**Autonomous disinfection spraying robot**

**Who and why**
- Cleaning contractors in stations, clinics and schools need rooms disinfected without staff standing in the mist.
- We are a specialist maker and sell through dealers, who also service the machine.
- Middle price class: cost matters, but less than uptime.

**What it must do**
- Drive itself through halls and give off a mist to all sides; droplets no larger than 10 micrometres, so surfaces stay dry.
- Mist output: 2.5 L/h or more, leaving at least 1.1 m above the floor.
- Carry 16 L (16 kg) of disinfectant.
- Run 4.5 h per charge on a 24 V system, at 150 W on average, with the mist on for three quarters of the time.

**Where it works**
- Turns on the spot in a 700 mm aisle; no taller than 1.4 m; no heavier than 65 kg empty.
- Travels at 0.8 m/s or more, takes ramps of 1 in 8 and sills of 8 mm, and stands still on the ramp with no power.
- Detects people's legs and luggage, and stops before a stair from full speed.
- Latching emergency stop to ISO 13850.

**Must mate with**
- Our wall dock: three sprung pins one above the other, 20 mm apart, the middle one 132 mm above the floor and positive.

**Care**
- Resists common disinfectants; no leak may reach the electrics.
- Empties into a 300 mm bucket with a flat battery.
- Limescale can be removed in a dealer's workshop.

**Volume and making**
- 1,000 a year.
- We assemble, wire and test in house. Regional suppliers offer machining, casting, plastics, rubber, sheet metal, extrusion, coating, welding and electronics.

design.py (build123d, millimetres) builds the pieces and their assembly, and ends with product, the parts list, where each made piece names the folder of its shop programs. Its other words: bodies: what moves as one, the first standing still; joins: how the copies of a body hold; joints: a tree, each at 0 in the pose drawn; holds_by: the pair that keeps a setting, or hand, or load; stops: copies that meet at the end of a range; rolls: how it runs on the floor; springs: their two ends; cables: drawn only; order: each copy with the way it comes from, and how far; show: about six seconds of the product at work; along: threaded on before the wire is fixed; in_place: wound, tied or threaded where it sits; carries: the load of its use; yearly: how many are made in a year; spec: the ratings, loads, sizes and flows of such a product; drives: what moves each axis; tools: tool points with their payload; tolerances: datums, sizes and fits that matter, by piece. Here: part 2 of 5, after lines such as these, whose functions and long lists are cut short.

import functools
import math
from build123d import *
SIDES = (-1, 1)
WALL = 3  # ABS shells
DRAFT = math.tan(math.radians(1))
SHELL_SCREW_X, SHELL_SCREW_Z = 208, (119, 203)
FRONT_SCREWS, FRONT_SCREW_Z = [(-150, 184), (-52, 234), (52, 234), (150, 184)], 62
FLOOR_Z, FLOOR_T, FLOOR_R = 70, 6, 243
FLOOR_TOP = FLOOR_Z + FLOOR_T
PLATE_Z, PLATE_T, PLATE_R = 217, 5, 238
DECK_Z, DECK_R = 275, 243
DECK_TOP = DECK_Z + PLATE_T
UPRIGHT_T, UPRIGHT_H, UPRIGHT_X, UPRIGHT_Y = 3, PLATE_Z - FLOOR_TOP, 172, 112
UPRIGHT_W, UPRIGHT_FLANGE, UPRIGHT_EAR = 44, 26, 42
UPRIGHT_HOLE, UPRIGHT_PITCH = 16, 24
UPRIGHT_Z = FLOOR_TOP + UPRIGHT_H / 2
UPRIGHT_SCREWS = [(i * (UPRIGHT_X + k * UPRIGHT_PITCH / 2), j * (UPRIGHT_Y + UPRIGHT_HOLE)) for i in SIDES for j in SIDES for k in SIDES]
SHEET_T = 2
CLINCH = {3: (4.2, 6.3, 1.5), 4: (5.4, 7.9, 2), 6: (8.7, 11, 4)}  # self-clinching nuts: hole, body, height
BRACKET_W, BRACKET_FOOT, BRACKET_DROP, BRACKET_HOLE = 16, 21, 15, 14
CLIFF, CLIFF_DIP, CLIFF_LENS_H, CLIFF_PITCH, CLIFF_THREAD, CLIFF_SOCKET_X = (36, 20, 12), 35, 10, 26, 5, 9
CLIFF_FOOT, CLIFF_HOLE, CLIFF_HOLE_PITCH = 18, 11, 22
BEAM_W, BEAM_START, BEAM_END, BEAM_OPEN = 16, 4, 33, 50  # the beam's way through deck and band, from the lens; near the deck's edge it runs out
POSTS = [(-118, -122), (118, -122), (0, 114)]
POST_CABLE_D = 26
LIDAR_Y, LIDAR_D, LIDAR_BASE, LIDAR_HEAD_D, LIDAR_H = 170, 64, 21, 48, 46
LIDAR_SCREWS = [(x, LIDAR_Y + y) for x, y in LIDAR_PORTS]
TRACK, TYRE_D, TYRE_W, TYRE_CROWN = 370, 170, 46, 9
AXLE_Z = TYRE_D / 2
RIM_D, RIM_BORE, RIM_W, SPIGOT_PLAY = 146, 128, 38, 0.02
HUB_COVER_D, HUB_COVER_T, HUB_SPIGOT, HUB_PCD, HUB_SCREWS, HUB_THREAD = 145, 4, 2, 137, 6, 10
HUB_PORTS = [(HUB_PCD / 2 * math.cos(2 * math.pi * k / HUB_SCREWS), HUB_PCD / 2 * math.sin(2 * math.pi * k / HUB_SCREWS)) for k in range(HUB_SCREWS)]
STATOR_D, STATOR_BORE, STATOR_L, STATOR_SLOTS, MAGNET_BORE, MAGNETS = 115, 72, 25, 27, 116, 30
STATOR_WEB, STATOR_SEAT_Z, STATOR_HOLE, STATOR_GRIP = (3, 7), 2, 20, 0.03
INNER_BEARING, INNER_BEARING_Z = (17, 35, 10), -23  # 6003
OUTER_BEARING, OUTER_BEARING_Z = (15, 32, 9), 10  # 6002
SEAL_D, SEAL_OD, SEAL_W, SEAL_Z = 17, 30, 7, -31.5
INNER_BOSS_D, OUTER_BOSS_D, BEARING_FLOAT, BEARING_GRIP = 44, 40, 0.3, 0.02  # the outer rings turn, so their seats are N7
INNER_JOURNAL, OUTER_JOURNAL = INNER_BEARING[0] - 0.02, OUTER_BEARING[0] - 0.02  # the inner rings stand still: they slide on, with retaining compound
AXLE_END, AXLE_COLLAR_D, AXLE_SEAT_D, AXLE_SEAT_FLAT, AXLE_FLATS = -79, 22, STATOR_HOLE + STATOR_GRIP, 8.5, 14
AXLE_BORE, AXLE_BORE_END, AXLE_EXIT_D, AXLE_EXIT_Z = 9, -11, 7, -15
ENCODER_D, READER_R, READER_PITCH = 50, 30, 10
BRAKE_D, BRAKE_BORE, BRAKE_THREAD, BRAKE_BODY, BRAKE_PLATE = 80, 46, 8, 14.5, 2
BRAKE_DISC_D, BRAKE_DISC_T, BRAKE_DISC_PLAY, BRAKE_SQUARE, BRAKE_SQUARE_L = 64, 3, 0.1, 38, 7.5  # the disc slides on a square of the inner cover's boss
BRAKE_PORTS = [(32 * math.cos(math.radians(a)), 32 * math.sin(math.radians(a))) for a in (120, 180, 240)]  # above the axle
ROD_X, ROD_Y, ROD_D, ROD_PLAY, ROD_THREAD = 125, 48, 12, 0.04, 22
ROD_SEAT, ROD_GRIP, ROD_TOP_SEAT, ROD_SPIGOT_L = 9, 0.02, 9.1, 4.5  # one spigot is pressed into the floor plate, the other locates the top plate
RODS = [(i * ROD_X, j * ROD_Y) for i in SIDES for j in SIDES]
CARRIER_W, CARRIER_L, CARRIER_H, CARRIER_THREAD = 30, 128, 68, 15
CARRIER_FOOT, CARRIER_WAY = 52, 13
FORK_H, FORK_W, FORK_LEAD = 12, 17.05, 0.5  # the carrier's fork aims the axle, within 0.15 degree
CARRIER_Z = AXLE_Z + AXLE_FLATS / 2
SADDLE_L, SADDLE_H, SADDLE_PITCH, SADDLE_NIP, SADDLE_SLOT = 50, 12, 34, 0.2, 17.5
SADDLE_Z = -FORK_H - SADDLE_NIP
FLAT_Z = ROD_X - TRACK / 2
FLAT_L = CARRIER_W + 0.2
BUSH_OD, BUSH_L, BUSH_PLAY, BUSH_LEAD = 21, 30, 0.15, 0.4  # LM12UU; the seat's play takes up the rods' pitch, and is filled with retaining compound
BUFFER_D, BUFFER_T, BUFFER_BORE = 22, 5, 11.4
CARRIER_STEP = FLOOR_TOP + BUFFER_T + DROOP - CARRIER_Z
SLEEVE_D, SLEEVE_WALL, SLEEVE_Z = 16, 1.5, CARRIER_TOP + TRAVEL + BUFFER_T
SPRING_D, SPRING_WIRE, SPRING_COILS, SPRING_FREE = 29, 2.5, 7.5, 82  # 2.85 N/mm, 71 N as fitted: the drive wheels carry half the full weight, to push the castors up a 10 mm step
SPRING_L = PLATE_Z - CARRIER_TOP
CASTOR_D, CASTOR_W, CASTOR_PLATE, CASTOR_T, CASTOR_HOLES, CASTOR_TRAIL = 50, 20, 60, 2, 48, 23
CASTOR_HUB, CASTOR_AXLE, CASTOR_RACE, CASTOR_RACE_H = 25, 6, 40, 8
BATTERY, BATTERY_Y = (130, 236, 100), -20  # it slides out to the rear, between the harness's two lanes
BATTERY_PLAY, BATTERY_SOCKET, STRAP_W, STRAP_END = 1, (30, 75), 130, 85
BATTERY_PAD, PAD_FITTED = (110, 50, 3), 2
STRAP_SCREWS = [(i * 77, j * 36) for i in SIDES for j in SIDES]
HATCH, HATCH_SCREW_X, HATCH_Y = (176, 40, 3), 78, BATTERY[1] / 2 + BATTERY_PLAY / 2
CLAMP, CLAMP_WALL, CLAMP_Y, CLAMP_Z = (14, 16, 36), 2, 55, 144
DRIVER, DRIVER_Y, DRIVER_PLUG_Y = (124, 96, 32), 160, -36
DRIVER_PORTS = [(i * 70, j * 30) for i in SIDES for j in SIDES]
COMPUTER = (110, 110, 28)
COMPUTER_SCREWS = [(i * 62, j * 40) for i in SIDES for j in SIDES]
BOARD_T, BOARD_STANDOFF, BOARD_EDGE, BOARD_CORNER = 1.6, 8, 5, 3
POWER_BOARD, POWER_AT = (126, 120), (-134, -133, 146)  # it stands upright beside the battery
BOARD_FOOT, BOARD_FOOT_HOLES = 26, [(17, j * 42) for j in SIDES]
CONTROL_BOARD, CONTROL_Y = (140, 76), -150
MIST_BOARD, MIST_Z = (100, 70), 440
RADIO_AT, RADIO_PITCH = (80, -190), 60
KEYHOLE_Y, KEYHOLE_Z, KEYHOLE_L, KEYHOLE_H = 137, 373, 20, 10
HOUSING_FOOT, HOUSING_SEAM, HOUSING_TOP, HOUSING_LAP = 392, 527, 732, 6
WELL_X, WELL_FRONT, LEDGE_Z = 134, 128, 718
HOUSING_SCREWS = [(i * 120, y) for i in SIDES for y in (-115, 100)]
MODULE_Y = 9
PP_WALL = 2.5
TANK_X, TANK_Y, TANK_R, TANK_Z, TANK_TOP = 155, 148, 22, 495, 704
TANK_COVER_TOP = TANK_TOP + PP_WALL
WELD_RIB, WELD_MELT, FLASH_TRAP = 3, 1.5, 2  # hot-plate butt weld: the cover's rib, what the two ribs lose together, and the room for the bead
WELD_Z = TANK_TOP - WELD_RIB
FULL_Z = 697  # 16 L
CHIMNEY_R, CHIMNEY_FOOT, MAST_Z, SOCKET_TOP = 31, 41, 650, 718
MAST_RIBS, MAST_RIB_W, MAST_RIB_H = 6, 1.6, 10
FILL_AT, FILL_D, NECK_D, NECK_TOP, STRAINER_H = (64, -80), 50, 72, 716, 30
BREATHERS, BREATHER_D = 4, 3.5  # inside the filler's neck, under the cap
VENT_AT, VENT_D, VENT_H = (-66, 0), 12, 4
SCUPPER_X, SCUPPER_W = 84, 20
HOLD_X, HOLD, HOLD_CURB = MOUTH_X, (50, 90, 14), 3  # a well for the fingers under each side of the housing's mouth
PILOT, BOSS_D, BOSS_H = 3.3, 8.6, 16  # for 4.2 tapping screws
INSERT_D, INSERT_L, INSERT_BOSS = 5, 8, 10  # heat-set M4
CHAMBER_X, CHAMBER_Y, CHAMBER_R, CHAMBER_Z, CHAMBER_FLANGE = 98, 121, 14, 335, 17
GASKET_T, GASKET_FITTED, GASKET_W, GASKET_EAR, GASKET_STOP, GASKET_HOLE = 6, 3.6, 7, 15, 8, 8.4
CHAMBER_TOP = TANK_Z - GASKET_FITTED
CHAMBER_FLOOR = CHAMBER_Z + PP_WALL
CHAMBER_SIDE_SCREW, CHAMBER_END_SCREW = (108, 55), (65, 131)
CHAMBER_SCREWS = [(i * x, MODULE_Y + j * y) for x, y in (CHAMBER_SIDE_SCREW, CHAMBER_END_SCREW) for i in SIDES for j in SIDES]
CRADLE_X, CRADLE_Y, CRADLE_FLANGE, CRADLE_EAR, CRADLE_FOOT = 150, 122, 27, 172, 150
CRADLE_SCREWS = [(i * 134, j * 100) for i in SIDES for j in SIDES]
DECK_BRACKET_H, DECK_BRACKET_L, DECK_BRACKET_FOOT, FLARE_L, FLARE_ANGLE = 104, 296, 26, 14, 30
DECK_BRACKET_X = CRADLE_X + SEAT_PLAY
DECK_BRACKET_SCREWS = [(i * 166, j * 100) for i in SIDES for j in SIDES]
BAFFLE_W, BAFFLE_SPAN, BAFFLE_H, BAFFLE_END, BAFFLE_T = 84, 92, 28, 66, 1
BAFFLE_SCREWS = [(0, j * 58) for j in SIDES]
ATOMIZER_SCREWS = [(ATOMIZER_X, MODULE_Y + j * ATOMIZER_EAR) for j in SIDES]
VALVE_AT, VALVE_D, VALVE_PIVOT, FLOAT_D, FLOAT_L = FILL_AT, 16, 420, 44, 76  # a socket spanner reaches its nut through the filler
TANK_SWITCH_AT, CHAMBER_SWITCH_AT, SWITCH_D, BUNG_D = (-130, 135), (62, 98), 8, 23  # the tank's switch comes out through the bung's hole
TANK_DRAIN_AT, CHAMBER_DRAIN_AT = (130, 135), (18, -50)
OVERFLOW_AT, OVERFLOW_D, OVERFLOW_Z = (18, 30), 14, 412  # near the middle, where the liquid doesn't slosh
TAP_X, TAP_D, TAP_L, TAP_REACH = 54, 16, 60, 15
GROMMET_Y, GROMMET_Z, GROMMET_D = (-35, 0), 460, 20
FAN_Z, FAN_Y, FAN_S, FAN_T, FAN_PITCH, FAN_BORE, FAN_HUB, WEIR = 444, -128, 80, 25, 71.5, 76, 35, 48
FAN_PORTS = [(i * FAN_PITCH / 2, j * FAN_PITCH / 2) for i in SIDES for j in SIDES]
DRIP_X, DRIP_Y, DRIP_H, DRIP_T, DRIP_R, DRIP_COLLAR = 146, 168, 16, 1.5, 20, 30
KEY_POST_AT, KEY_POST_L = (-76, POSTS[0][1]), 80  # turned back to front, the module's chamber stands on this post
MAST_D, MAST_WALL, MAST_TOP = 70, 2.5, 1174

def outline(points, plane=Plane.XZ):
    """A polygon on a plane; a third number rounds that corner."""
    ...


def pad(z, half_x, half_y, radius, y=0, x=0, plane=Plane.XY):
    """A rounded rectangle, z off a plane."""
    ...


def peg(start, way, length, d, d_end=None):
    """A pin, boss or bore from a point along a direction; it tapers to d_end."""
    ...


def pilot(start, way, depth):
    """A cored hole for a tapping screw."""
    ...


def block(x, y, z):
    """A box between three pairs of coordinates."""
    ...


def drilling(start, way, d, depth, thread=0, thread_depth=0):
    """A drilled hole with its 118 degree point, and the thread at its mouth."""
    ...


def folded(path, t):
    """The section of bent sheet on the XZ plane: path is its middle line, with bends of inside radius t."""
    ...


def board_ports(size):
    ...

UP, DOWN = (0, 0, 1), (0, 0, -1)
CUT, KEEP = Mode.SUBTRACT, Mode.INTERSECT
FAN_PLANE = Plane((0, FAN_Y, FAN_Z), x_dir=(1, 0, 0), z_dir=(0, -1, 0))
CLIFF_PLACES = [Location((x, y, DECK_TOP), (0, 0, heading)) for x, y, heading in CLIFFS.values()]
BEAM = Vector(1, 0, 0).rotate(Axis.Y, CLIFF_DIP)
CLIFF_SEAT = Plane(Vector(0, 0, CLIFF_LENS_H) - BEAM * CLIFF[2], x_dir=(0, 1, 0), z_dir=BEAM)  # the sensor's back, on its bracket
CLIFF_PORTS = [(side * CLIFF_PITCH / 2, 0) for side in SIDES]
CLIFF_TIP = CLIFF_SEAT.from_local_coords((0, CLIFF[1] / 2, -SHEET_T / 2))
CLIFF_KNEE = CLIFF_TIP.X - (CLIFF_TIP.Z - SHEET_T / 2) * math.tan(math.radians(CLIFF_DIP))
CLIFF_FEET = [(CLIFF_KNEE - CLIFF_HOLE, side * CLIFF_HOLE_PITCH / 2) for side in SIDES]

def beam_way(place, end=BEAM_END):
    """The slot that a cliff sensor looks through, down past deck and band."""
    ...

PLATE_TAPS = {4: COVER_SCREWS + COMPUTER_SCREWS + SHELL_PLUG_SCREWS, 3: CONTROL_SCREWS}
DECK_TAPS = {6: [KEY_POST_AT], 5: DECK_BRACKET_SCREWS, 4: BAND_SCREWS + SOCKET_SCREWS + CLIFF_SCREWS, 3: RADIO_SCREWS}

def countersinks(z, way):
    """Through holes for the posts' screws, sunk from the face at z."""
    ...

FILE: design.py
def make_top_plate():
    with BuildPart() as plate:
        with BuildSketch():
            Circle(PLATE_R)
            for d, spots in [(6.6, UPRIGHT_SCREWS), (ROD_TOP_SEAT, RODS), (POST_CABLE_D, POSTS), (14, [(0, LIDAR_Y)]), (3.4, LIDAR_SCREWS), *PLATE_TAPS.items()]:
                with Locations(*spots):
                    Circle(d / 2, mode=CUT)
        extrude(amount=PLATE_T)
        add(countersinks(0, UP), mode=CUT)
    return plate.part


def make_deck():
    with BuildPart() as deck:
        with BuildSketch():
            Circle(DECK_R)
            with Locations((0, -DECK_R)):  # room for the key switch's nut
                RectangleRounded(44, 24, 5, mode=CUT)
            for d, spots in [(POST_CABLE_D, POSTS), *DECK_TAPS.items()]:
                with Locations(*spots):
                    Circle(d / 2, mode=CUT)
        extrude(amount=PLATE_T)
        add(countersinks(PLATE_T, DOWN), mode=CUT)
        add([beam_way(Pos(0, 0, -DECK_Z) * place, BEAM_OPEN if abs(place.position.Y) + BEAM_OPEN > DECK_R else BEAM_END) for place in CLIFF_PLACES], mode=CUT)
    return deck.part


CLIFF_BRACKET_PATH = [(CLIFF_KNEE - CLIFF_FOOT, SHEET_T / 2), (CLIFF_KNEE, SHEET_T / 2), (CLIFF_TIP.X, CLIFF_TIP.Z)]


def make_cliff_bracket():
    """Its origin lies on the deck, under the lens; the sensor looks along x, and down."""
    with BuildPart() as bracket:
        extrude(folded(CLIFF_BRACKET_PATH, SHEET_T), CLIFF[0] / 2, both=True)
        add([peg((x, y, 0), UP, SHEET_T, 4.5) for x, y in CLIFF_FEET], mode=CUT)
        add([peg(CLIFF_SEAT.from_local_coords(at), -BEAM, SHEET_T, 3.4) for at in CLIFF_PORTS], mode=CUT)
    return bracket.part


UPRIGHT_PATH = [(x, side * (UPRIGHT_H - UPRIGHT_T) / 2) for side, xs in ((-1, (UPRIGHT_FLANGE, -UPRIGHT_T / 2)), (1, (-UPRIGHT_T / 2, UPRIGHT_FLANGE))) for x in xs]
UPRIGHT_NUTS = ([((UPRIGHT_HOLE, k * UPRIGHT_PITCH / 2, side * (UPRIGHT_H / 2 - UPRIGHT_T)), (0, 0, side), 6) for side in SIDES for k in SIDES]
                + [((-UPRIGHT_T, SHELL_SCREW_X - UPRIGHT_X, side * (z - UPRIGHT_Z)), (1, 0, 0), 4) for side in SIDES for z in SHELL_SCREW_Z])


def nut_holes(nuts, t):
    """Holes for clinch nuts, each given by its seat, the way into the sheet, and its thread."""
    return [peg(at, way, t, CLINCH[d][0]) for at, way, d in nuts]


def make_upright():
    """A channel between the plates, with an ear for the shell's screws; it fits all four corners, either way up."""
    half, ear = UPRIGHT_W / 2, UPRIGHT_H / 2 - 8
    with BuildPart() as upright:
        extrude(folded(UPRIGHT_PATH, UPRIGHT_T), half, both=True)
        extrude(outline([(0, -ear), (UPRIGHT_EAR, -ear, 3), (UPRIGHT_EAR, ear, 3), (0, ear)], Plane.YZ), UPRIGHT_T, dir=(-1, 0, 0))
        add(nut_holes(UPRIGHT_NUTS, UPRIGHT_T), mode=CUT)
    return upright.part


BRACKET_PATH = [(-BRACKET_FOOT, -SHEET_T / 2), (-SHEET_T / 2, -SHEET_T / 2), (-SHEET_T / 2, -BRACKET_DROP)]
BRACKET_NUTS = [((-SHEET_T, 0, FRONT_SCREW_Z - FLOOR_Z), (1, 0, 0), 4)]


def make_shell_bracket():
    with BuildPart() as bracket:
        extrude(folded(BRACKET_PATH, SHEET_T), BRACKET_W / 2, both=True)
        add([*nut_holes(BRACKET_NUTS, SHEET_T), peg((-BRACKET_HOLE, 0, 0), DOWN, SHEET_T, 4.5)], mode=CUT)
    return bracket.part


STRAP_HALF, STRAP_TOP = BATTERY[0] / 2 + BATTERY_PLAY + SHEET_T / 2, BATTERY[2] + PAD_FITTED + SHEET_T / 2
STRAP_PATH = [(-STRAP_END, SHEET_T / 2), (-STRAP_HALF, SHEET_T / 2), (-STRAP_HALF, STRAP_TOP), (STRAP_HALF, STRAP_TOP), (STRAP_HALF, SHEET_T / 2), (STRAP_END, SHEET_T / 2)]
HATCH_PORTS = [(side * HATCH_SCREW_X, FLOOR_Z - FRONT_SCREW_Z - HATCH[1] / 2 - 1) for side in SIDES]


def make_battery_hatch():
    """It stands on edge across each end of the battery; the rear one comes off to let it out."""
    with BuildPart() as hatch:
        extrude(pad(0, HATCH[0] / 2, HATCH[1] / 2, 3), HATCH[2])
        with Locations(*HATCH_PORTS):
            Hole(2.5)
    return hatch.part


def make_battery_strap():
    with BuildPart() as strap:
        extrude(folded(STRAP_PATH, SHEET_T), STRAP_W / 2, both=True)
        add([peg((x, y, 0), UP, SHEET_T, 6) for x, y in STRAP_SCREWS], mode=CUT)
    return strap.part


def make_battery_pad():
    with BuildPart() as foam:
        extrude(pad(0, BATTERY_PAD[0] / 2, BATTERY_PAD[1] / 2, 3), BATTERY_PAD[2])
    return foam.part


BOARD_BRACKET_PATH = [(BOARD_FOOT, SHEET_T / 2), (-SHEET_T / 2, SHEET_T / 2), (-SHEET_T / 2, POWER_AT[2] + POWER_BOARD[1] / 2 - FLOOR_TOP + 1)]
BOARD_BRACKET_NUTS = ([((-SHEET_T, y, POWER_AT[2] - FLOOR_TOP + z), (1, 0, 0), 3) for y, z in board_ports(POWER_BOARD)]
                      + [((x, y, SHEET_T), DOWN, 4) for x, y in BOARD_FOOT_HOLES])


def make_board_bracket():
    with BuildPart() as bracket:
        extrude(folded(BOARD_BRACKET_PATH, SHEET_T), POWER_BOARD[0] / 2 + 1, both=True)
        add(nut_holes(BOARD_BRACKET_NUTS, SHEET_T), mode=CUT)
    return bracket.part


FLARE_TIP = (SHEET_T / 2 + FLARE_L * math.sin(math.radians(FLARE_ANGLE)), DECK_BRACKET_H + FLARE_L * math.cos(math.radians(FLARE_ANGLE)))
DECK_BRACKET_PATH = [(DECK_BRACKET_FOOT, SHEET_T / 2), (SHEET_T / 2, SHEET_T / 2), (SHEET_T / 2, DECK_BRACKET_H), FLARE_TIP]


def make_deck_bracket():
    """Its flared top leads the module's cradle in; its two screws, 93 over the deck, then spring it onto the cradle with 80 N each and 75 MPa, and clamp the two sheets."""
    with BuildPart() as bracket:
        extrude(folded(DECK_BRACKET_PATH, SHEET_T), DECK_BRACKET_L / 2, both=True)
        fillet(bracket.edges().filter_by(lambda edge: edge.length < 2 * SHEET_T).sort_by(Axis.Z)[-2:], 4)
        add([peg((x - DECK_BRACKET_X, y, 0), UP, SHEET_T, 6) for x, y in DECK_BRACKET_SCREWS if x > 0], mode=CUT)
        add([peg((0, side * KEYHOLE_Y, KEYHOLE_Z - DECK_TOP), (1, 0, 0), SHEET_T, 5) for side in SIDES], mode=CUT)
    return bracket.part


CRADLE_H = TANK_Z - DECK_TOP
CRADLE_PATH = [(-SHEET_T / 2, 0), (-SHEET_T / 2, CRADLE_H - SHEET_T / 2), (-CRADLE_FLANGE, CRADLE_H - SHEET_T / 2)]
CRADLE_NUTS = ([((-SHEET_T, side * KEYHOLE_Y, KEYHOLE_Z - DECK_TOP), (1, 0, 0), 4) for side in SIDES]
               + [((0, y, MIST_Z - DECK_TOP + z), (-1, 0, 0), 3) for y, z in board_ports(MIST_BOARD)])


def make_cradle():
    """One side of the module's frame: it stands on the deck and carries the tank, and the housing on its ears."""
    ledge = HOUSING_FOOT - DECK_TOP
    edge = [(CRADLE_FOOT, 0, 4), (CRADLE_FOOT, ledge - 50, 10), (CRADLE_EAR, ledge - 14, 4), (CRADLE_EAR, ledge, 1), (CRADLE_Y, ledge, 6), (CRADLE_Y, CRADLE_H + 1)]
    with BuildPart() as cradle:
        extrude(folded(CRADLE_PATH, SHEET_T), CRADLE_EAR + 1, both=True)
        extrude(outline(edge + [(-y, *rest) for y, *rest in edge[::-1]], Plane.YZ), CRADLE_FLANGE + 1, both=True, mode=KEEP)
        add([peg((x - CRADLE_X, y, CRADLE_H), DOWN, SHEET_T, 5) for x, y in CRADLE_SCREWS if x > 0], mode=CUT)
        add(nut_holes(CRADLE_NUTS, SHEET_T), mode=CUT)
    return cradle.part


# Hub motors and suspension

AXLE_TIP = OUTER_BEARING_Z + OUTER_BEARING[2]
INNER_BOSS_END = INNER_BEARING_Z + INNER_BEARING[2]
AXLE_SHOULDER = INNER_BOSS_END + BEARING_FLOAT  # so that the covers' screws don't load the balls
AXLE_LINE = [(INNER_JOURNAL / 2 - 0.8, AXLE_END), (INNER_JOURNAL / 2, AXLE_END + 2), (INNER_JOURNAL / 2, AXLE_SHOULDER), (AXLE_COLLAR_D / 2, AXLE_SHOULDER),
             (AXLE_COLLAR_D / 2, STATOR_SEAT_Z), (AXLE_SEAT_D / 2, STATOR_SEAT_Z), (AXLE_SEAT_D / 2, OUTER_BEARING_Z - 0.5), (AXLE_SEAT_D / 2 - 0.5, OUTER_BEARING_Z),
             (OUTER_JOURNAL / 2, OUTER_BEARING_Z), (OUTER_JOURNAL / 2, AXLE_TIP - 0.8), (OUTER_JOURNAL / 2 - 0.8, AXLE_TIP)]
AXLE_EXIT = ((0, 0, AXLE_EXIT_Z), (0, 1, 1))


def make_axle():
    with BuildPart() as axle:
        revolve(outline([(0, AXLE_END), *AXLE_LINE, (0, AXLE_TIP)]), Axis.Z)
        for side in SIDES:  # flats for the saddle
            add(block((side * AXLE_FLATS / 2, side * 20), (-20, 20), (FLAT_Z - FLAT_L / 2, FLAT_Z + FLAT_L / 2)), mode=CUT)
        add(block((AXLE_SEAT_FLAT, 20), (-20, 20), (STATOR_SEAT_Z, AXLE_TIP)), mode=CUT)  # the flat that takes the stator's torque
        add(drilling((0, 0, AXLE_END), UP, AXLE_BORE, AXLE_BORE_END - AXLE_END), mode=CUT)  # cable way
        add(peg(*AXLE_EXIT, 25, AXLE_EXIT_D), mode=CUT)
    return axle.part


RIM_LINE = [(RIM_BORE / 2, RIM_W / 2 - 0.5), (RIM_BORE / 2 + 0.5, RIM_W / 2), (RIM_D / 2 - 0.5, RIM_W / 2), (RIM_D / 2, RIM_W / 2 - 0.5)]


def make_rim():
    with BuildPart() as rim:
        revolve(outline(RIM_LINE + [(r, -z) for r, z in RIM_LINE[::-1]]), Axis.Z)
        add([drilling((x, y, side * RIM_W / 2), (0, 0, -side), 3.3, HUB_THREAD + 3, 4, HUB_THREAD) for x, y in HUB_PORTS for side in SIDES], mode=CUT)
    return rim.part


def cover_flange(side):
    """A hub cover's flange, from its outer face to the rim."""
    face, r = side * (RIM_W / 2 + HUB_COVER_T), HUB_COVER_D / 2
    return [(r - 0.5, face), (r, face - side * 0.5), (r, side * RIM_W / 2)]


def cover_inside(side, boss, end):
    """A hub cover's inner side, from the end of its bearing boss over the spigot to the flange."""
    seat, floor, spigot = side * RIM_W / 2, side * (RIM_W / 2 - HUB_SPIGOT), RIM_BORE / 2 - SPIGOT_PLAY
    return [(boss / 2 - 0.5, end), (boss / 2, end + side * 0.5), (boss / 2, floor), (spigot - 0.5, floor), (spigot, floor + side * 0.5), (spigot, seat), (HUB_COVER_D / 2, seat)]


def bearing_seat(side, bearing, mouth, floor, step):
    r = (bearing[1] - BEARING_GRIP) / 2
    return [(r + 0.5, mouth), (r, mouth + side * 0.5), (r, floor), (step, floor)]


OUTER_FLOOR, OUTER_RELIEF = AXLE_TIP, OUTER_BEARING[1] / 2 - 3
INNER_COVER_OUT = [(INNER_BOSS_D / 2 - 0.5, SEAL_Z), (INNER_BOSS_D / 2, SEAL_Z + 0.5), (INNER_BOSS_D / 2, -RIM_W / 2 - HUB_COVER_T), *cover_flange(-1)]
INNER_COVER_IN = cover_inside(-1, INNER_BOSS_D, INNER_BOSS_END)
INNER_COVER_BORE = bearing_seat(-1, INNER_BEARING, INNER_BOSS_END, INNER_BEARING_Z, SEAL_OD / 2) + [(SEAL_OD / 2, SEAL_Z + 0.5), (SEAL_OD / 2 + 0.5, SEAL_Z)]
OUTER_COVER_OUT = cover_flange(1)
OUTER_COVER_IN = cover_inside(1, OUTER_BOSS_D, OUTER_BEARING_Z)
OUTER_COVER_BORE = bearing_seat(1, OUTER_BEARING, OUTER_BEARING_Z, OUTER_FLOOR, OUTER_RELIEF) + [(OUTER_RELIEF, OUTER_FLOOR + 1)]


def make_inner_cover():
    with BuildPart() as cover:
        revolve(outline(INNER_COVER_OUT + INNER_COVER_IN[-2::-1] + INNER_COVER_BORE), Axis.Z)
        with Locations(*HUB_PORTS):
            Hole(2.25, 30)
        with BuildSketch(Plane.XY.offset(SEAL_Z)):  # the square that drives the brake's disc
            Circle(INNER_BOSS_D)
            Rectangle(BRAKE_SQUARE, BRAKE_SQUARE, mode=CUT)
        extrude(amount=BRAKE_SQUARE_L, mode=CUT)
    return cover.part


def make_outer_cover():
    with BuildPart() as cover:
        revolve(outline([(0, OUTER_COVER_OUT[0][1]), *OUTER_COVER_OUT, *OUTER_COVER_IN[-2::-1], *OUTER_COVER_BORE, (0, OUTER_COVER_BORE[-1][1])]), Axis.Z)
        with Locations(*HUB_PORTS):
            Hole(2.25, 30)
    return cover.part


def make_tyre():
    r, half, bore = TYRE_D / 2, TYRE_W / 2, RIM_D / 2 + 0.03
    with BuildPart() as tyre:
        with BuildSketch(Plane.XZ):
            with BuildLine():
                Polyline((r - TYRE_CROWN, -half), (bore, -half), (bore, half), (r - TYRE_CROWN, half))
                ThreePointArc((r - TYRE_CROWN, half), (r, 0), (r - TYRE_CROWN, -half))
            make_face()
        revolve(axis=Axis.Z)
    return tyre.part


BRAKE_SCREWS = [(y, AXLE_Z - CARRIER_Z - x) for x, y in BRAKE_PORTS]


def make_carrier():
    """The axle's upper flat bears on z = 0, in a fork. Two ball bushes stand on each seat's floor; its ends are stepped to let the wheel droop."""
    cheek = [(FORK_W / 2 + FORK_LEAD, -FORK_H), (FORK_W / 2, FORK_LEAD - FORK_H), (FORK_W / 2, 0)]
    with BuildPart() as carrier:
        add(block((-CARRIER_W / 2, CARRIER_W / 2), (-CARRIER_L / 2, CARRIER_L / 2), (-FORK_H, CARRIER_H)))
        add([block((-CARRIER_W, CARRIER_W), (side * CARRIER_FOOT / 2, side * CARRIER_L), (-FORK_H, CARRIER_STEP)) for side in SIDES], mode=CUT)
        extrude(outline(cheek + [(-y, z) for y, z in cheek[::-1]], Plane.YZ), CARRIER_W, both=True, mode=CUT)
        with Locations(*[(0, side * ROD_Y, CARRIER_H) for side in SIDES]):
            CounterBoreHole(CARRIER_WAY / 2, (BUSH_OD + BUSH_PLAY) / 2, 2 * BUSH_L)
        chamfer(carrier.edges().filter_by(GeomType.CIRCLE).group_by(Axis.Z)[-1], BUSH_LEAD)
        add([drilling((0, side * SADDLE_PITCH / 2, -FORK_H), UP, 5, CARRIER_THREAD + 4, 6, CARRIER_THREAD) for side in SIDES], mode=CUT)
        add([peg((-CARRIER_W / 2, y, z), (1, 0, 0), CARRIER_W, 4.5) for y, z in BRAKE_SCREWS], mode=CUT)
    return carrier.part


def make_saddle():
    """Its top is z = 0; its slot and the fork are shallower than the axle's flats, so the screws squeeze the axle."""
    with BuildPart() as saddle:
        add(block((-CARRIER_W / 2, CARRIER_W / 2), (-SADDLE_L / 2, SADDLE_L / 2), (-SADDLE_H, 0)))
        add(block((-CARRIER_W, CARRIER_W), (-SADDLE_SLOT / 2, SADDLE_SLOT / 2), (-SADDLE_Z - AXLE_FLATS, 0)), mode=CUT)
        with GridLocations(0, SADDLE_PITCH, 1, 2):
            Hole(3.3)
    return saddle.part


ROD_L, ROD_SPIGOT_R = PLATE_Z - FLOOR_TOP + 2 * ROD_SPIGOT_L, (ROD_SEAT + ROD_GRIP) / 2
ROD_END = [(ROD_SPIGOT_R - 0.5, 0), (ROD_SPIGOT_R, 0.8), (ROD_SPIGOT_R, ROD_SPIGOT_L), (ROD_D / 2 - 0.3, ROD_SPIGOT_L), (ROD_D / 2, ROD_SPIGOT_L + 0.8)]
ROD_LINE = ROD_END + [(r, ROD_L - z) for r, z in ROD_END[::-1]]


def make_guide_rod():
    with BuildPart() as rod:
        revolve(outline([(0, 0), *ROD_LINE, (0, ROD_L)]), Axis.Z)
        add([drilling((0, 0, z), way, 5, ROD_THREAD + 4, 6, ROD_THREAD) for z, way in ((0, UP), (ROD_L, DOWN))], mode=CUT)
    return rod.part


def ring(outside, bore, height, z=0):
    with BuildPart() as part:
        with BuildSketch(Plane.XY.offset(z)):
            Circle(outside / 2)
            Circle(bore / 2, mode=CUT)
        extrude(amount=height)
    return part.part


def make_buffer():
    return ring(BUFFER_D, BUFFER_BORE, BUFFER_T)


def make_stop_sleeve():
    return ring(SLEEVE_D, SLEEVE_D - 2 * SLEEVE_WALL, PLATE_Z - SLEEVE_Z)


def make_spring():
    return ring(SPRING_D, SPRING_D - 2 * SPRING_WIRE, SPRING_L)


# The wet parts

def tub(half_x, half_y, radius, bottom, top, inset):
    """A drafted tub about the module's middle, by its sizes at the top; inset gives its inside."""
    less = lambda z: inset + (top - z) * DRAFT
    with BuildPart() as body:
        loft([pad(z, half_x - less(z), half_y - less(z), radius - less(z), MODULE_Y) for z in (bottom + inset, top + inset)])
        fillet(body.edges().group_by(Axis.Z)[0], 5 - inset)
    return body.part


def tank_form(inset):
    return tub(TANK_X, TANK_Y, TANK_R, TANK_Z, WELD_Z, inset)


MAST_MOUTH = MAST_D / 2 + 0.65
CHIMNEY_TOP = MAST_MOUTH + FLASH_TRAP  # the weld's bead stays clear of the mast
MAST_SEAT = [(CHIMNEY_R, MAST_Z - PP_WALL), (CHIMNEY_R, MAST_Z), (CHIMNEY_TOP - 0.9, MAST_Z), (CHIMNEY_TOP, WELD_Z)]  # socket for the 70 mm tube
CHIMNEY_LINE = [(CHIMNEY_FOOT, TANK_Z), (CHIMNEY_FOOT - 2.7, MAST_Z - PP_WALL), *MAST_SEAT, (CHIMNEY_TOP + PP_WALL, WELD_Z), (CHIMNEY_FOOT + PP_WALL, TANK_Z)]

TANK_BOSSES = CRADLE_SCREWS + BAFFLE_SCREWS


def tank_shell():
    """The tank up to its weld. Rim and chimney end in one plane, over the liquid, for one hot plate."""
    r = MAST_D / 2
    with BuildPart() as rib:  # centres the mast's foot
        loft([pad(z, (CHIMNEY_TOP + 0.5 - inner) / 2, w / 2, 0.2, x=(CHIMNEY_TOP + 0.5 + inner) / 2) for z, inner, w in
              ((MAST_Z - 1, r + 0.1, MAST_RIB_W), (MAST_Z + MAST_RIB_H / 2, r + 0.2, MAST_RIB_W - 0.2), (MAST_Z + MAST_RIB_H, CHIMNEY_TOP - 0.6, MAST_RIB_W - 0.4))], ruled=True)
    with BuildPart() as tank:
        add(tank_form(0))
        add(tank_form(PP_WALL), mode=CUT)
        add(peg((0, 0, TANK_Z), UP, PP_WALL, 2 * CHIMNEY_FOOT + PP_WALL), mode=CUT)
        revolve(outline(CHIMNEY_LINE), Axis.Z)
        with PolarLocations(0, MAST_RIBS):
            add(rib.part)
        add([peg((x, y, TANK_Z + 1), UP, BOSS_H + 2, BOSS_D, BOSS_D - 0.8) for x, y in TANK_BOSSES])
        add([pilot((x, y, TANK_Z), UP, BOSS_H + 0.5) for x, y in TANK_BOSSES], mode=CUT)
        add([peg((x, y, TANK_Z + 1), UP, INSERT_L + 3.5, INSERT_BOSS + 0.4, INSERT_BOSS) for x, y in CHAMBER_SCREWS])  # the chamber comes off for descaling
        add([peg((x, y, TANK_Z), UP, INSERT_L + 2, INSERT_D) for x, y in CHAMBER_SCREWS], mode=CUT)
        add([peg((*at, TANK_Z), UP, PP_WALL, d) for at, d in ((VALVE_AT, VALVE_D + 0.4), (TANK_DRAIN_AT, VALVE_D + 0.4), (TANK_SWITCH_AT, BUNG_D))], mode=CUT)
    return tank.part


def make_tank():
    """As welded: rim and chimney are moulded higher, and what melts off them lies in a bead on both sides of each."""
    out, inner = PP_WALL / 2, 1.5 * PP_WALL
    with BuildPart() as tank:
        with BuildSketch(Plane.XY.offset(WELD_Z - WELD_MELT)):
            with Locations((0, MODULE_Y)):
                RectangleRounded(2 * (TANK_X + out), 2 * (TANK_Y + out), TANK_R + out)
                RectangleRounded(2 * (TANK_X - inner), 2 * (TANK_Y - inner), TANK_R - inner, mode=CUT)
            Circle(CHIMNEY_TOP + inner)
            Circle(CHIMNEY_TOP - out, mode=CUT)
        extrude(amount=WELD_MELT)
        add(tank_shell())
    return tank.part


ORING_BORE, ORING_CORD, ORING_GAP = 69.5, 3, 2.5
ORING_SEAT = SOCKET_TOP - 4.2


def finger_wells(wall):
    """The tank cover's two wells, grown by a wall."""
    with BuildPart() as wells:
        for side in SIDES:
            loft([pad(z, HOLD[0] / 2 + wall - less, HOLD[1] / 2 + wall - less, 8 + wall - less, x=side * HOLD_X) for z, less in ((TANK_COVER_TOP, 0), (TANK_COVER_TOP - HOLD[2] - wall, 1))])
    return wells.part


def make_tank_cover():
    """Its two ribs are butt-welded to the tank's rim and chimney, and are drawn as welded.
    With the cap in, only the membrane vent is open. Its own rim leads spills to a scupper at the rear, over the drip tray."""
    top, r, neck = TANK_COVER_TOP, MAST_D / 2, NECK_D / 2
    edge = lambda *rows: [pad(z, TANK_X - less, TANK_Y - less, TANK_R - less, MODULE_Y) for z, less in rows]
    curb = lambda x, *rows: [pad(z, HOLD[0] / 2 + more, HOLD[1] / 2 + more, 8 + more, x=x) for z, more in rows]
    brim, lip = LEDGE_Z - WALL - 0.5, PP_WALL + FLASH_TRAP
    with BuildPart() as filler:
        revolve(outline([(neck - 0.2, top), (neck, NECK_TOP), (neck + PP_WALL - 0.4, NECK_TOP), (neck + PP_WALL - 0.2, top)]), Axis.Z)
    with BuildPart() as cover:
        extrude(pad(WELD_Z, TANK_X, TANK_Y, TANK_R, MODULE_Y), top - WELD_Z)
        loft(edge((WELD_Z, PP_WALL), (TANK_TOP, PP_WALL + 0.1)), mode=CUT)  # leaves the weld rib
        add(ring(2 * (CHIMNEY_TOP + PP_WALL), 2 * CHIMNEY_TOP, WELD_RIB, WELD_Z))
        with BuildPart():  # the flash trap's lip ends short of the hot plate
            loft(edge((TANK_TOP, lip), (WELD_Z + 1, lip + 0.1)))
            loft(edge((TANK_TOP, lip + 1.6), (WELD_Z + 1, lip + 1.5)), mode=CUT)
        with BuildPart():  # rim
            loft(edge((top, 0.5), (brim, 0.7)))
            loft(edge((top, 2.5), (brim, 2.3)), mode=CUT)
            extrude(outline([(SCUPPER_X + side * (SCUPPER_W / 2 + more), z) for side in SIDES for z, more in ((top, 0), (brim, 1))[::side]]), TANK_Y, dir=(0, -1, 0), mode=CUT)
        add(finger_wells(PP_WALL))
        add(finger_wells(0), mode=CUT)
        for side in SIDES:  # a curb keeps spills out of each well
            with BuildPart():
                loft(curb(side * HOLD_X, (top, 2), (top + HOLD_CURB, 1.8)))
                loft(curb(side * HOLD_X, (top, 0), (top + HOLD_CURB, 0.2)), mode=CUT)
        add([Pos(*FILL_AT) * filler.part, peg((*VENT_AT, top), UP, VENT_H, VENT_D + 4.6, VENT_D + 4.2)])
        add([peg((*at, TANK_TOP), UP, PP_WALL + VENT_H, d) for at, d in (((0, 0), MAST_D + 3), (FILL_AT, FILL_D + 0.4), (VENT_AT, VENT_D))], mode=CUT)
        with Locations((*FILL_AT, top)):
            with PolarLocations(neck - 3.5, BREATHERS, 45):
                Hole(BREATHER_D / 2, PP_WALL + 1)
        groove = r + ORING_GAP
        revolve(outline([(MAST_MOUTH, TANK_TOP), (r + 4, TANK_TOP), (r + 4.9, top), (r + 4.7, SOCKET_TOP), (groove + 0.6, SOCKET_TOP), (groove, SOCKET_TOP - 1.2),
                         (groove, ORING_SEAT), (r + 0.75, ORING_SEAT)]), Axis.Z)  # mouth of the mast's socket, with its O-ring's seat
        for x, y in HOUSING_SCREWS:
            add([peg((x, y, TANK_TOP + 1), UP, LEDGE_Z - WALL - TANK_TOP - 1, BOSS_D, BOSS_D - 0.4), peg((x, y, TANK_TOP + 1), DOWN, 6.5, BOSS_D, BOSS_D - 0.4)])
            add(pilot((x, y, LEDGE_Z - WALL), DOWN, 14), mode=CUT)
    return cover.part


STRAINER_WALL, STRAINER_STEP = 1.5, 2


def strainer_line(inset):
    """The strainer's side from its floor up to its flange, inset from the outside."""
    r, mark = FILL_D / 2 - inset, FULL_Z - TANK_COVER_TOP - STRAINER_WALL + inset
    return [(r - STRAINER_STEP - 0.4, inset - STRAINER_H), (r - STRAINER_STEP - 0.15, mark), (r - 0.15, mark), (r, inset)]


def make_strainer():
    """Its flange lies on z = 0. The liquid shows in it from where the level window ends, and its step marks 16 L."""
    r, t = FILL_D / 2, STRAINER_WALL
    with BuildPart() as strainer:
        revolve(outline([(0, -STRAINER_H), *strainer_line(0), (r + 5, 0), (r + 5, t), *strainer_line(t)[::-1], (0, t - STRAINER_H)]), Axis.Z)
        with Locations((0, 0, -STRAINER_H)):
            for radius, count in ((7, 8), (12.5, 14), (18, 20)):
                with PolarLocations(radius, count):
                    Hole(1.25, 2 * t)
    return strainer.part


def make_fill_cap():
    """A silicone plug for the filler's neck, with a sealing rib and a pull tab; its flange lies on z = 0."""
    r = NECK_D / 2
    rib = [(r - 1.2, -8), (r + 0.45, -5), (r - 0.3, -3)]
    with BuildPart() as cap:
        revolve(outline([(0, 0), (r - 3.4, 0), (r - 3.2, -8), *rib, (r - 0.2, 0), (r + 3, 0), (r + 3, 2.5), (0, 2.5)]), Axis.Z)
        extrude(pad(0, 18, 12, 8, x=-r - 6), 2.5)
    return cap.part


def chamber_form(inset):
    return tub(CHAMBER_X, CHAMBER_Y, CHAMBER_R, CHAMBER_Z, CHAMBER_TOP, inset)


ATOMIZER_SEAT = CHAMBER_FLOOR + 15
GROMMET_X = (CHAMBER_TOP - GROMMET_Z) * DRAFT - CHAMBER_X
TAP_PORTS = [(side * TAP_X, 0) for side in SIDES]


def standpipe(wall):
    """The overflow's bore, grown by a wall."""
    return peg((*OVERFLOW_AT, CHAMBER_Z), UP, OVERFLOW_Z - CHAMBER_Z, OVERFLOW_D + 2 * wall, OVERFLOW_D - 2.8 + 2 * wall)


def make_chamber():
    with BuildPart() as duct:
        add(peg(FAN_PLANE.origin, (0, 1, 0), 24, FAN_BORE, FAN_BORE - 0.8))
        add(block((-FAN_S, FAN_S), (FAN_Y + 17, 0), (CHAMBER_Z, FAN_Z - FAN_BORE / 2 + WEIR)), mode=CUT)  # a weir keeps the wave of a hard stop from the fan
    with BuildPart() as chamber:
        add(chamber_form(0))
        extrude(pad(CHAMBER_TOP, CHAMBER_X + CHAMBER_FLANGE, CHAMBER_Y + CHAMBER_FLANGE, CHAMBER_R + CHAMBER_FLANGE, MODULE_Y), -PP_WALL)
        add(peg(FAN_PLANE.origin, (0, 1, 0), 19, FAN_BORE + 4.4, FAN_BORE + 5.2))  # air duct, and bosses for the fan and the taps' clips
        add([peg((x, FAN_Y, FAN_Z + z), (0, 1, 0), 19, BOSS_D - 0.6, BOSS_D) for x, z in FAN_PORTS + TAP_PORTS])
        add(chamber_form(PP_WALL), mode=CUT)
        add(duct.part, mode=CUT)
        add([pilot((x, FAN_Y, FAN_Z + z), (0, 1, 0), 15) for x, z in FAN_PORTS + TAP_PORTS], mode=CUT)
        add([peg((x, y, CHAMBER_Z + 1), UP, ATOMIZER_SEAT - CHAMBER_Z - 1, BOSS_D, BOSS_D - 0.6) for x, y in ATOMIZER_SCREWS])
        add([pilot((x, y, ATOMIZER_SEAT), DOWN, ATOMIZER_SEAT - CHAMBER_FLOOR) for x, y in ATOMIZER_SCREWS], mode=CUT)
        add([peg((x, y, CHAMBER_TOP), UP, GASKET_FITTED, GASKET_STOP + 0.2, GASKET_STOP) for x, y in CHAMBER_SCREWS])  # the screws clamp through these, and not through the gasket
        add([peg((x, y, TANK_Z), DOWN, GASKET_FITTED + PP_WALL, 5) for x, y in CHAMBER_SCREWS], mode=CUT)
        add([peg((*at, CHAMBER_Z), UP, PP_WALL, d + 0.4) for at, d in ((CHAMBER_DRAIN_AT, VALVE_D), (CHAMBER_SWITCH_AT, SWITCH_D))], mode=CUT)
        add([peg((GROMMET_X - 3, y, GROMMET_Z), (1, 0, 0), 9, GROMMET_D) for y in GROMMET_Y], mode=CUT)
        add(standpipe(PP_WALL))
        add(standpipe(0), mode=CUT)
    return chamber.part


def gasket_edge():
    """The band's outer edge, with an ear round each of the chamber's stops."""
    more, ear = GASKET_W - PP_WALL, GASKET_EAR / 2
    half_x, half_y = CHAMBER_X + more, CHAMBER_Y + more
    lug = lambda edge, out, along: [(edge, along - ear, 2), (out + ear, along - ear, 7), (out + ear, along + ear, 7), (edge, along + ear, 2)]
    quarter = [*lug(half_x, *CHAMBER_SIDE_SCREW), (half_x, half_y, CHAMBER_R + more), *[(x, y, r) for y, x, r in lug(half_y, *CHAMBER_END_SCREW[::-1])[::-1]]]
    return [(i * x, MODULE_Y + j * y, r) for i, j in ((1, 1), (-1, 1), (-1, -1), (1, -1)) for x, y, r in quarter[::i * j]]


def make_gasket():
    """Soft closed-cell EPDM foam: a thick, narrow band over the chamber's wall, which stays squeezed between the screws. It is drawn as cut."""
    with BuildPart() as gasket:
        extrude(outline(gasket_edge(), Plane.XY), GASKET_T)
        extrude(pad(0, CHAMBER_X - PP_WALL, CHAMBER_Y - PP_WALL, CHAMBER_R - PP_WALL, MODULE_Y), GASKET_T, mode=CUT)
        with Locations(*CHAMBER_SCREWS):
            Hole(GASKET_HOLE / 2)
    return gasket.part


BAFFLE_PATH = [(side * x, z) for side in SIDES for x, z in [(BAFFLE_SPAN / 2, BAFFLE_T / 2 - BAFFLE_H), (BAFFLE_SPAN / 2, -BAFFLE_T / 2), (BAFFLE_END, -BAFFLE_T / 2)][::side]]


def make_baffle():
    """Hangs under the chimney and keeps splashes and the fan's direct blast out of it."""
    with BuildPart() as baffle:
        extrude(folded(BAFFLE_PATH, BAFFLE_T), BAFFLE_W / 2, both=True)
        add([peg((y, x, 0), DOWN, BAFFLE_T, 5) for x, y in BAFFLE_SCREWS], mode=CUT)
    return baffle.part


OUTLET_D = 14


def drip_form(inset, more=0):
    """The tray as one solid. Collars keep the liquid from the rear posts' cable ways; the left one takes in the key post."""
    less, levels = lambda z: inset + (DRIP_H - z) * 0.1, (inset, DRIP_H + inset + more)
    with BuildPart() as form:
        loft([pad(z, DRIP_X - less(z), DRIP_Y - less(z), DRIP_R - less(z)) for z in levels])
        for (x, y), end in zip(POSTS, (KEY_POST_AT[0], POSTS[1][0])):
            half = lambda z: DRIP_COLLAR / 2 + less(z)
            loft([pad(z, half(z) + (end - x) / 2, half(z), half(z) - 2, y, (x + end) / 2) for z in levels], mode=CUT)
        fillet(form.edges().group_by(Axis.Z)[0], 4 - inset)
    return form.part


def make_drip_tray():
    with BuildPart() as tray:
        add(drip_form(0))
        add(drip_form(DRIP_T), mode=CUT)
        with Locations(POSTS[2]):
            Hole(OUTLET_D / 2, 5)
    return tray.part


# Circuit boards, bare

def bare_board(size):
    with BuildPart() as board:
        extrude(pad(0, size[0] / 2, size[1] / 2, BOARD_CORNER), BOARD_T)
        with Locations(*board_ports(size)):
            Hole(1.6)
    return board.part


def make_power_board():
    return bare_board(POWER_BOARD)


def make_control_board():
    return bare_board(CONTROL_BOARD)


def make_mist_board():
    return bare_board(MIST_BOARD)


# Bought parts: fasteners

def screw(d, length, head_d, head_h, head="button"):
    """The head bears on z = 0 and the shank points down; a countersunk head lies under z = 0."""
    r, rim = d / 2, head_d / 2
    tip = [(0, -length), (0.1 * d, -length), (r, 0.8 * d - length)] if head == "tapping" else [(0, -length), (0.8 * r, -length), (r, 0.1 * d - length)]
    tops = {"button": [(r, 0), (rim, 0), (rim, 0.15 * head_h), (0.9 * rim, 0.45 * head_h), (0.45 * rim, head_h), (0, head_h)],
            "cap": [(r, 0), (rim, 0), (rim, 0.9 * head_h), (0.9 * rim, head_h), (0, head_h)],
            "sunk": [(r, r - rim), (rim, 0), (0, 0)],
            "pan": [(r, 0), (rim, 0), (rim, 0.5 * head_h), (0.6 * rim, head_h), (0, head_h)]}
    line = tops.get(head, tops["pan"])
    with BuildPart() as part:
        revolve(outline(tip + line), Axis.Z)
        with BuildSketch(Plane.XY.offset(line[-1][1])):
            if head in ("pan", "tapping"):
                Rectangle(0.9 * d, 0.22 * d)
                Rectangle(0.22 * d, 0.9 * d)
            else:
                RegularPolygon((0.42 if head == "cap" else 0.32) * d, 6, major_radius=False)
        extrude(amount=-0.55 * head_h, mode=CUT)
    return part.part


def hexagon(flats, z, height, bore=0):
    with BuildPart() as part:
        with BuildSketch(Plane.XY.offset(z)):
            RegularPolygon(flats / 2, 6, major_radius=False)
            if bore:
                Circle(bore / 2, mode=CUT)
        extrude(amount=height)
    return part.part


def make_flange_bolt():
    """DIN 6921 M6 x 20; its flange bears on z = 0."""
    with BuildPart() as bolt:
        revolve(outline([(0, -20), (2.3, -20), (3, -19), (3, 0), (7.1, 0), (7.1, 1.1), (5, 2), (0, 2)]), Axis.Z)
        add(hexagon(10, 0, 6.6))
    return bolt.part


def standoff(d, flats, length, stud):
    with BuildPart() as part:
        add([hexagon(flats, 0, length), peg((0, 0, 0), DOWN, stud, d)])
        add(peg((0, 0, length), DOWN, 2 * d, d), mode=CUT)
    return part.part


def clinch_nut(d):
    """Its body stands on z = 0, its shank in the sheet."""
    hole, body, height = CLINCH[d]
    with BuildPart() as nut:
        add([ring(body, d, height), ring(hole, d, 0.9, -0.9)])
    return nut.part


def make_cable_clamp():
    """It sticks on with its face x = 0."""
    with BuildPart() as clamp:
        with BuildSketch(Plane.XZ):
            with Locations((CLAMP[0] / 2, 0)):
                RectangleRounded(CLAMP[0], CLAMP[2], 1)
                RectangleRounded(CLAMP[0] - 2 * CLAMP_WALL, CLAMP[2] - 2 * CLAMP_WALL, 1, mode=CUT)
        extrude(amount=CLAMP[1] / 2, both=True)
    return clamp.part


# Bought parts: running gear

def bearing_rings(bore, outside, width):
    split = bore + 0.32 * (outside - bore)
    rings = []
    for seat, race, edge in ((bore / 2, split / 2, 0.3), (outside / 2, split / 2 + 0.25, -0.3)):
        with BuildPart() as part:
            revolve(outline([(race, 0), (seat + edge, 0), (seat, 0.3), (seat, width - 0.3), (seat + edge, width), (race, width)]), Axis.Z)
        rings.append(part.part)
    return rings


def make_shaft_seal():
    r, h, w = SEAL_D / 2, (SEAL_OD - SEAL_D) / 2, SEAL_W
    case = [(0.93, 0), (1, 0.1), (1, 0.9), (0.93, 1), (0.76, 1), (0.72, 0.95), (0.72, 0.28)]
    lip = [(0.3, 0.28), (0.25, 0.42), (0.3, 0.56), (0.36, 0.8), (0.3, 0.95), (0.23, 0.95), (0, 0.72), (0.2, 0.28), (0.22, 0)]
    with BuildPart() as seal:
        revolve(outline([(r + a * h, b * w) for a, b in case] + [(r - 0.03 + a * w, b * w) for a, b in lip]), Axis.Z)
    return seal.part


TOOTH_W, YOKE, SHOE = 4.4, 5, 2.5
READER_SCREWS = [(side * READER_PITCH / 2, -READER_R) for side in SIDES]


def make_stator():
    """A laminated core on a pressed steel spider, with a D bore."""
    with BuildPart() as stator:
        with BuildSketch():
            Circle(STATOR_D / 2)
            Circle(STATOR_D / 2 - SHOE, mode=CUT)
            with PolarLocations(STATOR_D / 2 - 1, STATOR_SLOTS, 180 / STATOR_SLOTS):
                Rectangle(5, 2.5, mode=CUT)
            Circle(STATOR_BORE / 2 + YOKE)
            with PolarLocations((STATOR_D + STATOR_BORE) / 4, STATOR_SLOTS):
                Rectangle((STATOR_D - STATOR_BORE) / 2 - 2, TOOTH_W)
            Circle(STATOR_BORE / 2, mode=CUT)
        extrude(amount=STATOR_L / 2, both=True)
        add([peg((0, 0, STATOR_WEB[0]), UP, STATOR_WEB[1] - STATOR_WEB[0], STATOR_BORE + 2), peg((0, 0, STATOR_SEAT_Z), UP, OUTER_BEARING_Z - STATOR_SEAT_Z - 0.5, 28)])
        add(peg((0, 0, STATOR_SEAT_Z), UP, 1, STATOR_HOLE + 1.6, STATOR_HOLE - 0.4), mode=CUT)
        with BuildSketch():
            Circle(STATOR_HOLE / 2)
            with Locations((AXLE_SEAT_FLAT + 5, 0)):
                Rectangle(10, 20, mode=CUT)
            with PolarLocations(25, 3, 0, 270):
                Circle(7)
            with Locations(*READER_SCREWS):
                Circle(1.7)
        extrude(amount=OUTER_BEARING_Z, mode=CUT)
    return stator.part


def make_windings():
    inside, outside = STATOR_BORE / 2 + YOKE + 1, STATOR_D / 2 - SHOE - 1
    with BuildPart() as coil:
        with BuildSketch(Plane.YZ.offset(inside)):
            RectangleRounded(TOOTH_W + 4.6, STATOR_L + 6, 3)
            Rectangle(TOOTH_W, STATOR_L, mode=CUT)
        extrude(amount=outside - inside)
    with BuildPart() as windings:
        with PolarLocations(0, STATOR_SLOTS):
            add(coil.part)
        add(ring(2 * inside + 8, 2 * inside + 2, 2, -STATOR_L / 2 - 3.5))  # the phases' links
    return windings.part


def make_magnet_ring():
    iron = RIM_BORE / 2 - 3
    with BuildPart() as rotor:
        with BuildSketch():
            Circle(iron + 1)
            Circle(MAGNET_BORE / 2, mode=CUT)
            with PolarLocations(iron - 2, MAGNETS):
                Rectangle(4, 1.5, mode=CUT)
        extrude(amount=STATOR_L / 2, both=True)
        length = RIM_W - 2 * HUB_SPIGOT - 0.4
        add(ring(RIM_BORE - 0.06, 2 * iron, length, -length / 2))
    return rotor.part


def make_encoder_ring():
    return ring(ENCODER_D, OUTER_BOSS_D + 0.08, 6, RIM_W / 2 - HUB_SPIGOT - 6)


def make_encoder_reader():
    with BuildPart() as reader:
        add(block((-9, 9), (-ENCODER_D / 2 - 0.8, 0.5 - STATOR_BORE / 2 + 1.3), (STATOR_WEB[1], RIM_W / 2 - HUB_SPIGOT - 1)))
        add([peg((x, y, STATOR_WEB[1]), UP, 7, 3) for x, y in READER_SCREWS], mode=CUT)
    return reader.part


def make_cable_sleeve():
    return ring(AXLE_EXIT_D - 0.06, AXLE_EXIT_D - 0.5, 12, 2.5)


def make_cable_bush():
    """Guards the cable where it flexes, at the axle's mouth."""
    with BuildPart() as bush:
        add([ring(AXLE_BORE - 0.06, AXLE_EXIT_D, 10, AXLE_END), ring(12, AXLE_EXIT_D, 1, AXLE_END - 1)])
    return bush.part


BRAKE_Z = FLAT_Z + CARRIER_W / 2
BRAKE_DISC_Z = BRAKE_Z + BRAKE_BODY + BRAKE_DISC_PLAY


def make_brake_magnet():
    """Springs press the armature on the disc, and current in the coil lets it go. Three spacers carry the end plate and set the air gap within the unit."""
    plate = BRAKE_DISC_Z + BRAKE_DISC_T + BRAKE_DISC_PLAY
    with BuildPart() as magnet:
        add([ring(BRAKE_D, BRAKE_BORE, BRAKE_BODY, BRAKE_Z), ring(BRAKE_D, BRAKE_BORE, BRAKE_PLATE, plate)])
        with Locations((0, 0, BRAKE_Z + BRAKE_BODY)):
            with PolarLocations(BRAKE_D / 2 - 3.5, 3):
                Cylinder(2.5, BRAKE_DISC_T + 2 * BRAKE_DISC_PLAY, align=(Align.CENTER, Align.CENTER, Align.MIN))
        chamfer(magnet.edges().group_by(Axis.Z)[0], 0.5)
        add([peg((x, y, BRAKE_Z), UP, BRAKE_THREAD, 4) for x, y in BRAKE_PORTS], mode=CUT)
    return magnet.part


def make_brake_disc():
    """It finds its own place along the square, which stands 1 past it on one side and 3 on the other."""
    with BuildPart() as disc:
        with BuildSketch(Plane.XY.offset(BRAKE_DISC_Z)):
            Circle(BRAKE_DISC_D / 2)
            RectangleRounded(BRAKE_SQUARE + BRAKE_DISC_PLAY, BRAKE_SQUARE + BRAKE_DISC_PLAY, 6, mode=CUT)
        extrude(amount=BRAKE_DISC_T)
    return disc.part


def make_bush():
    with BuildPart() as bush:
        add(peg((0, 0, 0), UP, BUSH_L, BUSH_OD))
        chamfer(bush.edges().filter_by(GeomType.CIRCLE), BUSH_LEAD)
        add([ring(BUSH_OD, BUSH_OD - 1, 1.3, z) for z in (3.5, BUSH_L - 4.8)], mode=CUT)
        Hole((ROD_D + ROD_PLAY) / 2)
    return bush.part


CASTOR_CROWN = -CASTOR_T - CASTOR_RACE_H
CASTOR_WHEEL_AT = (-CASTOR_TRAIL, 0, CASTOR_D / 2 - FLOOR_Z)


def make_castor_plate():
    with BuildPart() as plate:
        extrude(pad(0, CASTOR_PLATE / 2, CASTOR_PLATE / 2, 5), -CASTOR_T)
        with GridLocations(CASTOR_HOLES, CASTOR_HOLES, 2, 2):
            Hole(3.1)
        add(peg((0, 0, -CASTOR_T), DOWN, 0.45 * CASTOR_RACE_H, 0.72 * CASTOR_RACE, 0.92 * CASTOR_RACE))  # upper ball race
        add(peg((0, 0, -CASTOR_T), DOWN, CASTOR_RACE_H + CASTOR_T + 0.2, CASTOR_AXLE + 2))  # king pin, riveted under the fork
        add(peg((0, 0, CASTOR_CROWN - CASTOR_T - 0.2), DOWN, 1.8, 11.6, 7.2))
    return plate.part


def make_castor_fork():
    x, _, z = CASTOR_WHEEL_AT
    with BuildPart() as fork:
        with BuildSketch(Plane.YZ):  # bent sheet: a crown and two legs
            with Locations((0, CASTOR_CROWN - FLOOR_Z)):
                RectangleRounded(CASTOR_HUB + 2 * CASTOR_T, 2 * FLOOR_Z, 5)
                RectangleRounded(CASTOR_HUB, 2 * FLOOR_Z - 2 * CASTOR_T, 3, mode=CUT)
        extrude(amount=CASTOR_D, both=True)
        extrude(outline([(CASTOR_RACE / 2, CASTOR_CROWN), (-CASTOR_RACE / 2, CASTOR_CROWN), (x - 9, z - 16, 7), (CASTOR_RACE / 2, CASTOR_CROWN - CASTOR_RACE_H)]), CASTOR_D, both=True, mode=KEEP)
        add(peg((0, 0, CASTOR_CROWN), UP, CASTOR_RACE_H / 2, CASTOR_RACE, 0.92 * CASTOR_RACE))  # lower ball race
        add(peg((0, 0, 0), DOWN, 20, CASTOR_AXLE + 2.2), mode=CUT)
        add(peg((x, -CASTOR_HUB / 2 - 1, z), (0, 1, 0), CASTOR_HUB + 2, CASTOR_AXLE))
        add([peg((x, side * (CASTOR_HUB / 2 + 1), z), (0, side, 0), 4, 10) for side in SIDES])
    return fork.part


def make_castor_wheel():
    half, r = CASTOR_W / 2, CASTOR_D / 2
    side = [(CASTOR_AXLE / 2 + 0.1, CASTOR_HUB / 2 - 0.2), (7.5, CASTOR_HUB / 2 - 0.2), (7.5, 4), (0.66 * r, 4), (0.66 * r, half), (r, half, 3.2)]
    with BuildPart() as wheel:
        revolve(outline(side + [(a, -b, *rest) for a, b, *rest in side[::-1]], Plane(CASTOR_WHEEL_AT, x_dir=(1, 0, 0), z_dir=UP)), Axis(CASTOR_WHEEL_AT, (0, 1, 0)))
    return wheel.part


# Bought parts: electrics

def battery_port(half_x, half_z, near, far):
    """A block about the battery's socket, between two distances from its rear face."""
    x, z = BATTERY_SOCKET
    return block((x - half_x, x + half_x), (-BATTERY[1] / 2 - near, -BATTERY[1] / 2 - far), (z - half_z, z + half_z))


def make_battery():
    with BuildPart() as battery:
        Box(*BATTERY, align=(Align.CENTER, Align.CENTER, Align.MIN))
        fillet(battery.edges(), 4)
        add(battery_port(18, 9, 0, 8))  # XT60 socket
        add(battery_port(7, 3.5, 1, 8), mode=CUT)
    return battery.part


BATTERY_PLUG_END, PLUG_GRIP = 24, 0.02


def make_battery_plug():
    with BuildPart() as plug:
        add([battery_port(7 + PLUG_GRIP, 3.5 + PLUG_GRIP, 1, 8), battery_port(9, 5, 8, BATTERY_PLUG_END)])
    return plug.part


def flanged_case(size, ports, lift, hole=4.5):
    """An electronics case with two screw flanges, 3 thick, on z = 0."""
    reach = max(x for x, _ in ports) + 6
    with BuildPart() as case:
        extrude(pad(lift, size[0] / 2, size[1] / 2, 3), size[2] - lift)
        add([block((side * (size[0] / 2 - 1), side * reach), (4 - size[1] / 2, size[1] / 2 - 4), (0, 3)) for side in SIDES])
        with Locations(*ports):
            Hole(hole / 2, 4)
    return case.part


def make_motor_driver():
    with BuildPart() as driver:
        add(flanged_case(DRIVER, DRIVER_PORTS, 2))
        add([block((x - 13, x + 13), (DRIVER_PLUG_Y - 6, DRIVER_PLUG_Y + 6), (DRIVER[2], DRIVER[2] + 8)) for x in (-45, -15, 15, 45)])  # plugs: left motor, supply, CAN, right motor
        add([block((x - 1, x + 1), (-20, 42), (DRIVER[2], DRIVER[2] + 6)) for x in range(-54, 55, 9)])
    return driver.part


def make_computer():
    with BuildPart() as computer:
        add(flanged_case(COMPUTER, COMPUTER_SCREWS, 0))
        add([block((x - 7, x + 7), (side * COMPUTER[1] / 2, side * (COMPUTER[1] / 2 + 6)), (14, 24)) for x, side in ((-25, -1), (0, -1), (25, -1), (30, 1))])
    return computer.part


def make_radio():
    with BuildPart() as radio:
        extrude(pad(0, RADIO_PITCH / 2 + 5, 10, 4), 2)
        extrude(pad(0, RADIO_PITCH / 2 - 6, 14, 5), 16)
        with GridLocations(RADIO_PITCH, 0, 2, 1):
            Hole(1.7)
    return radio.part
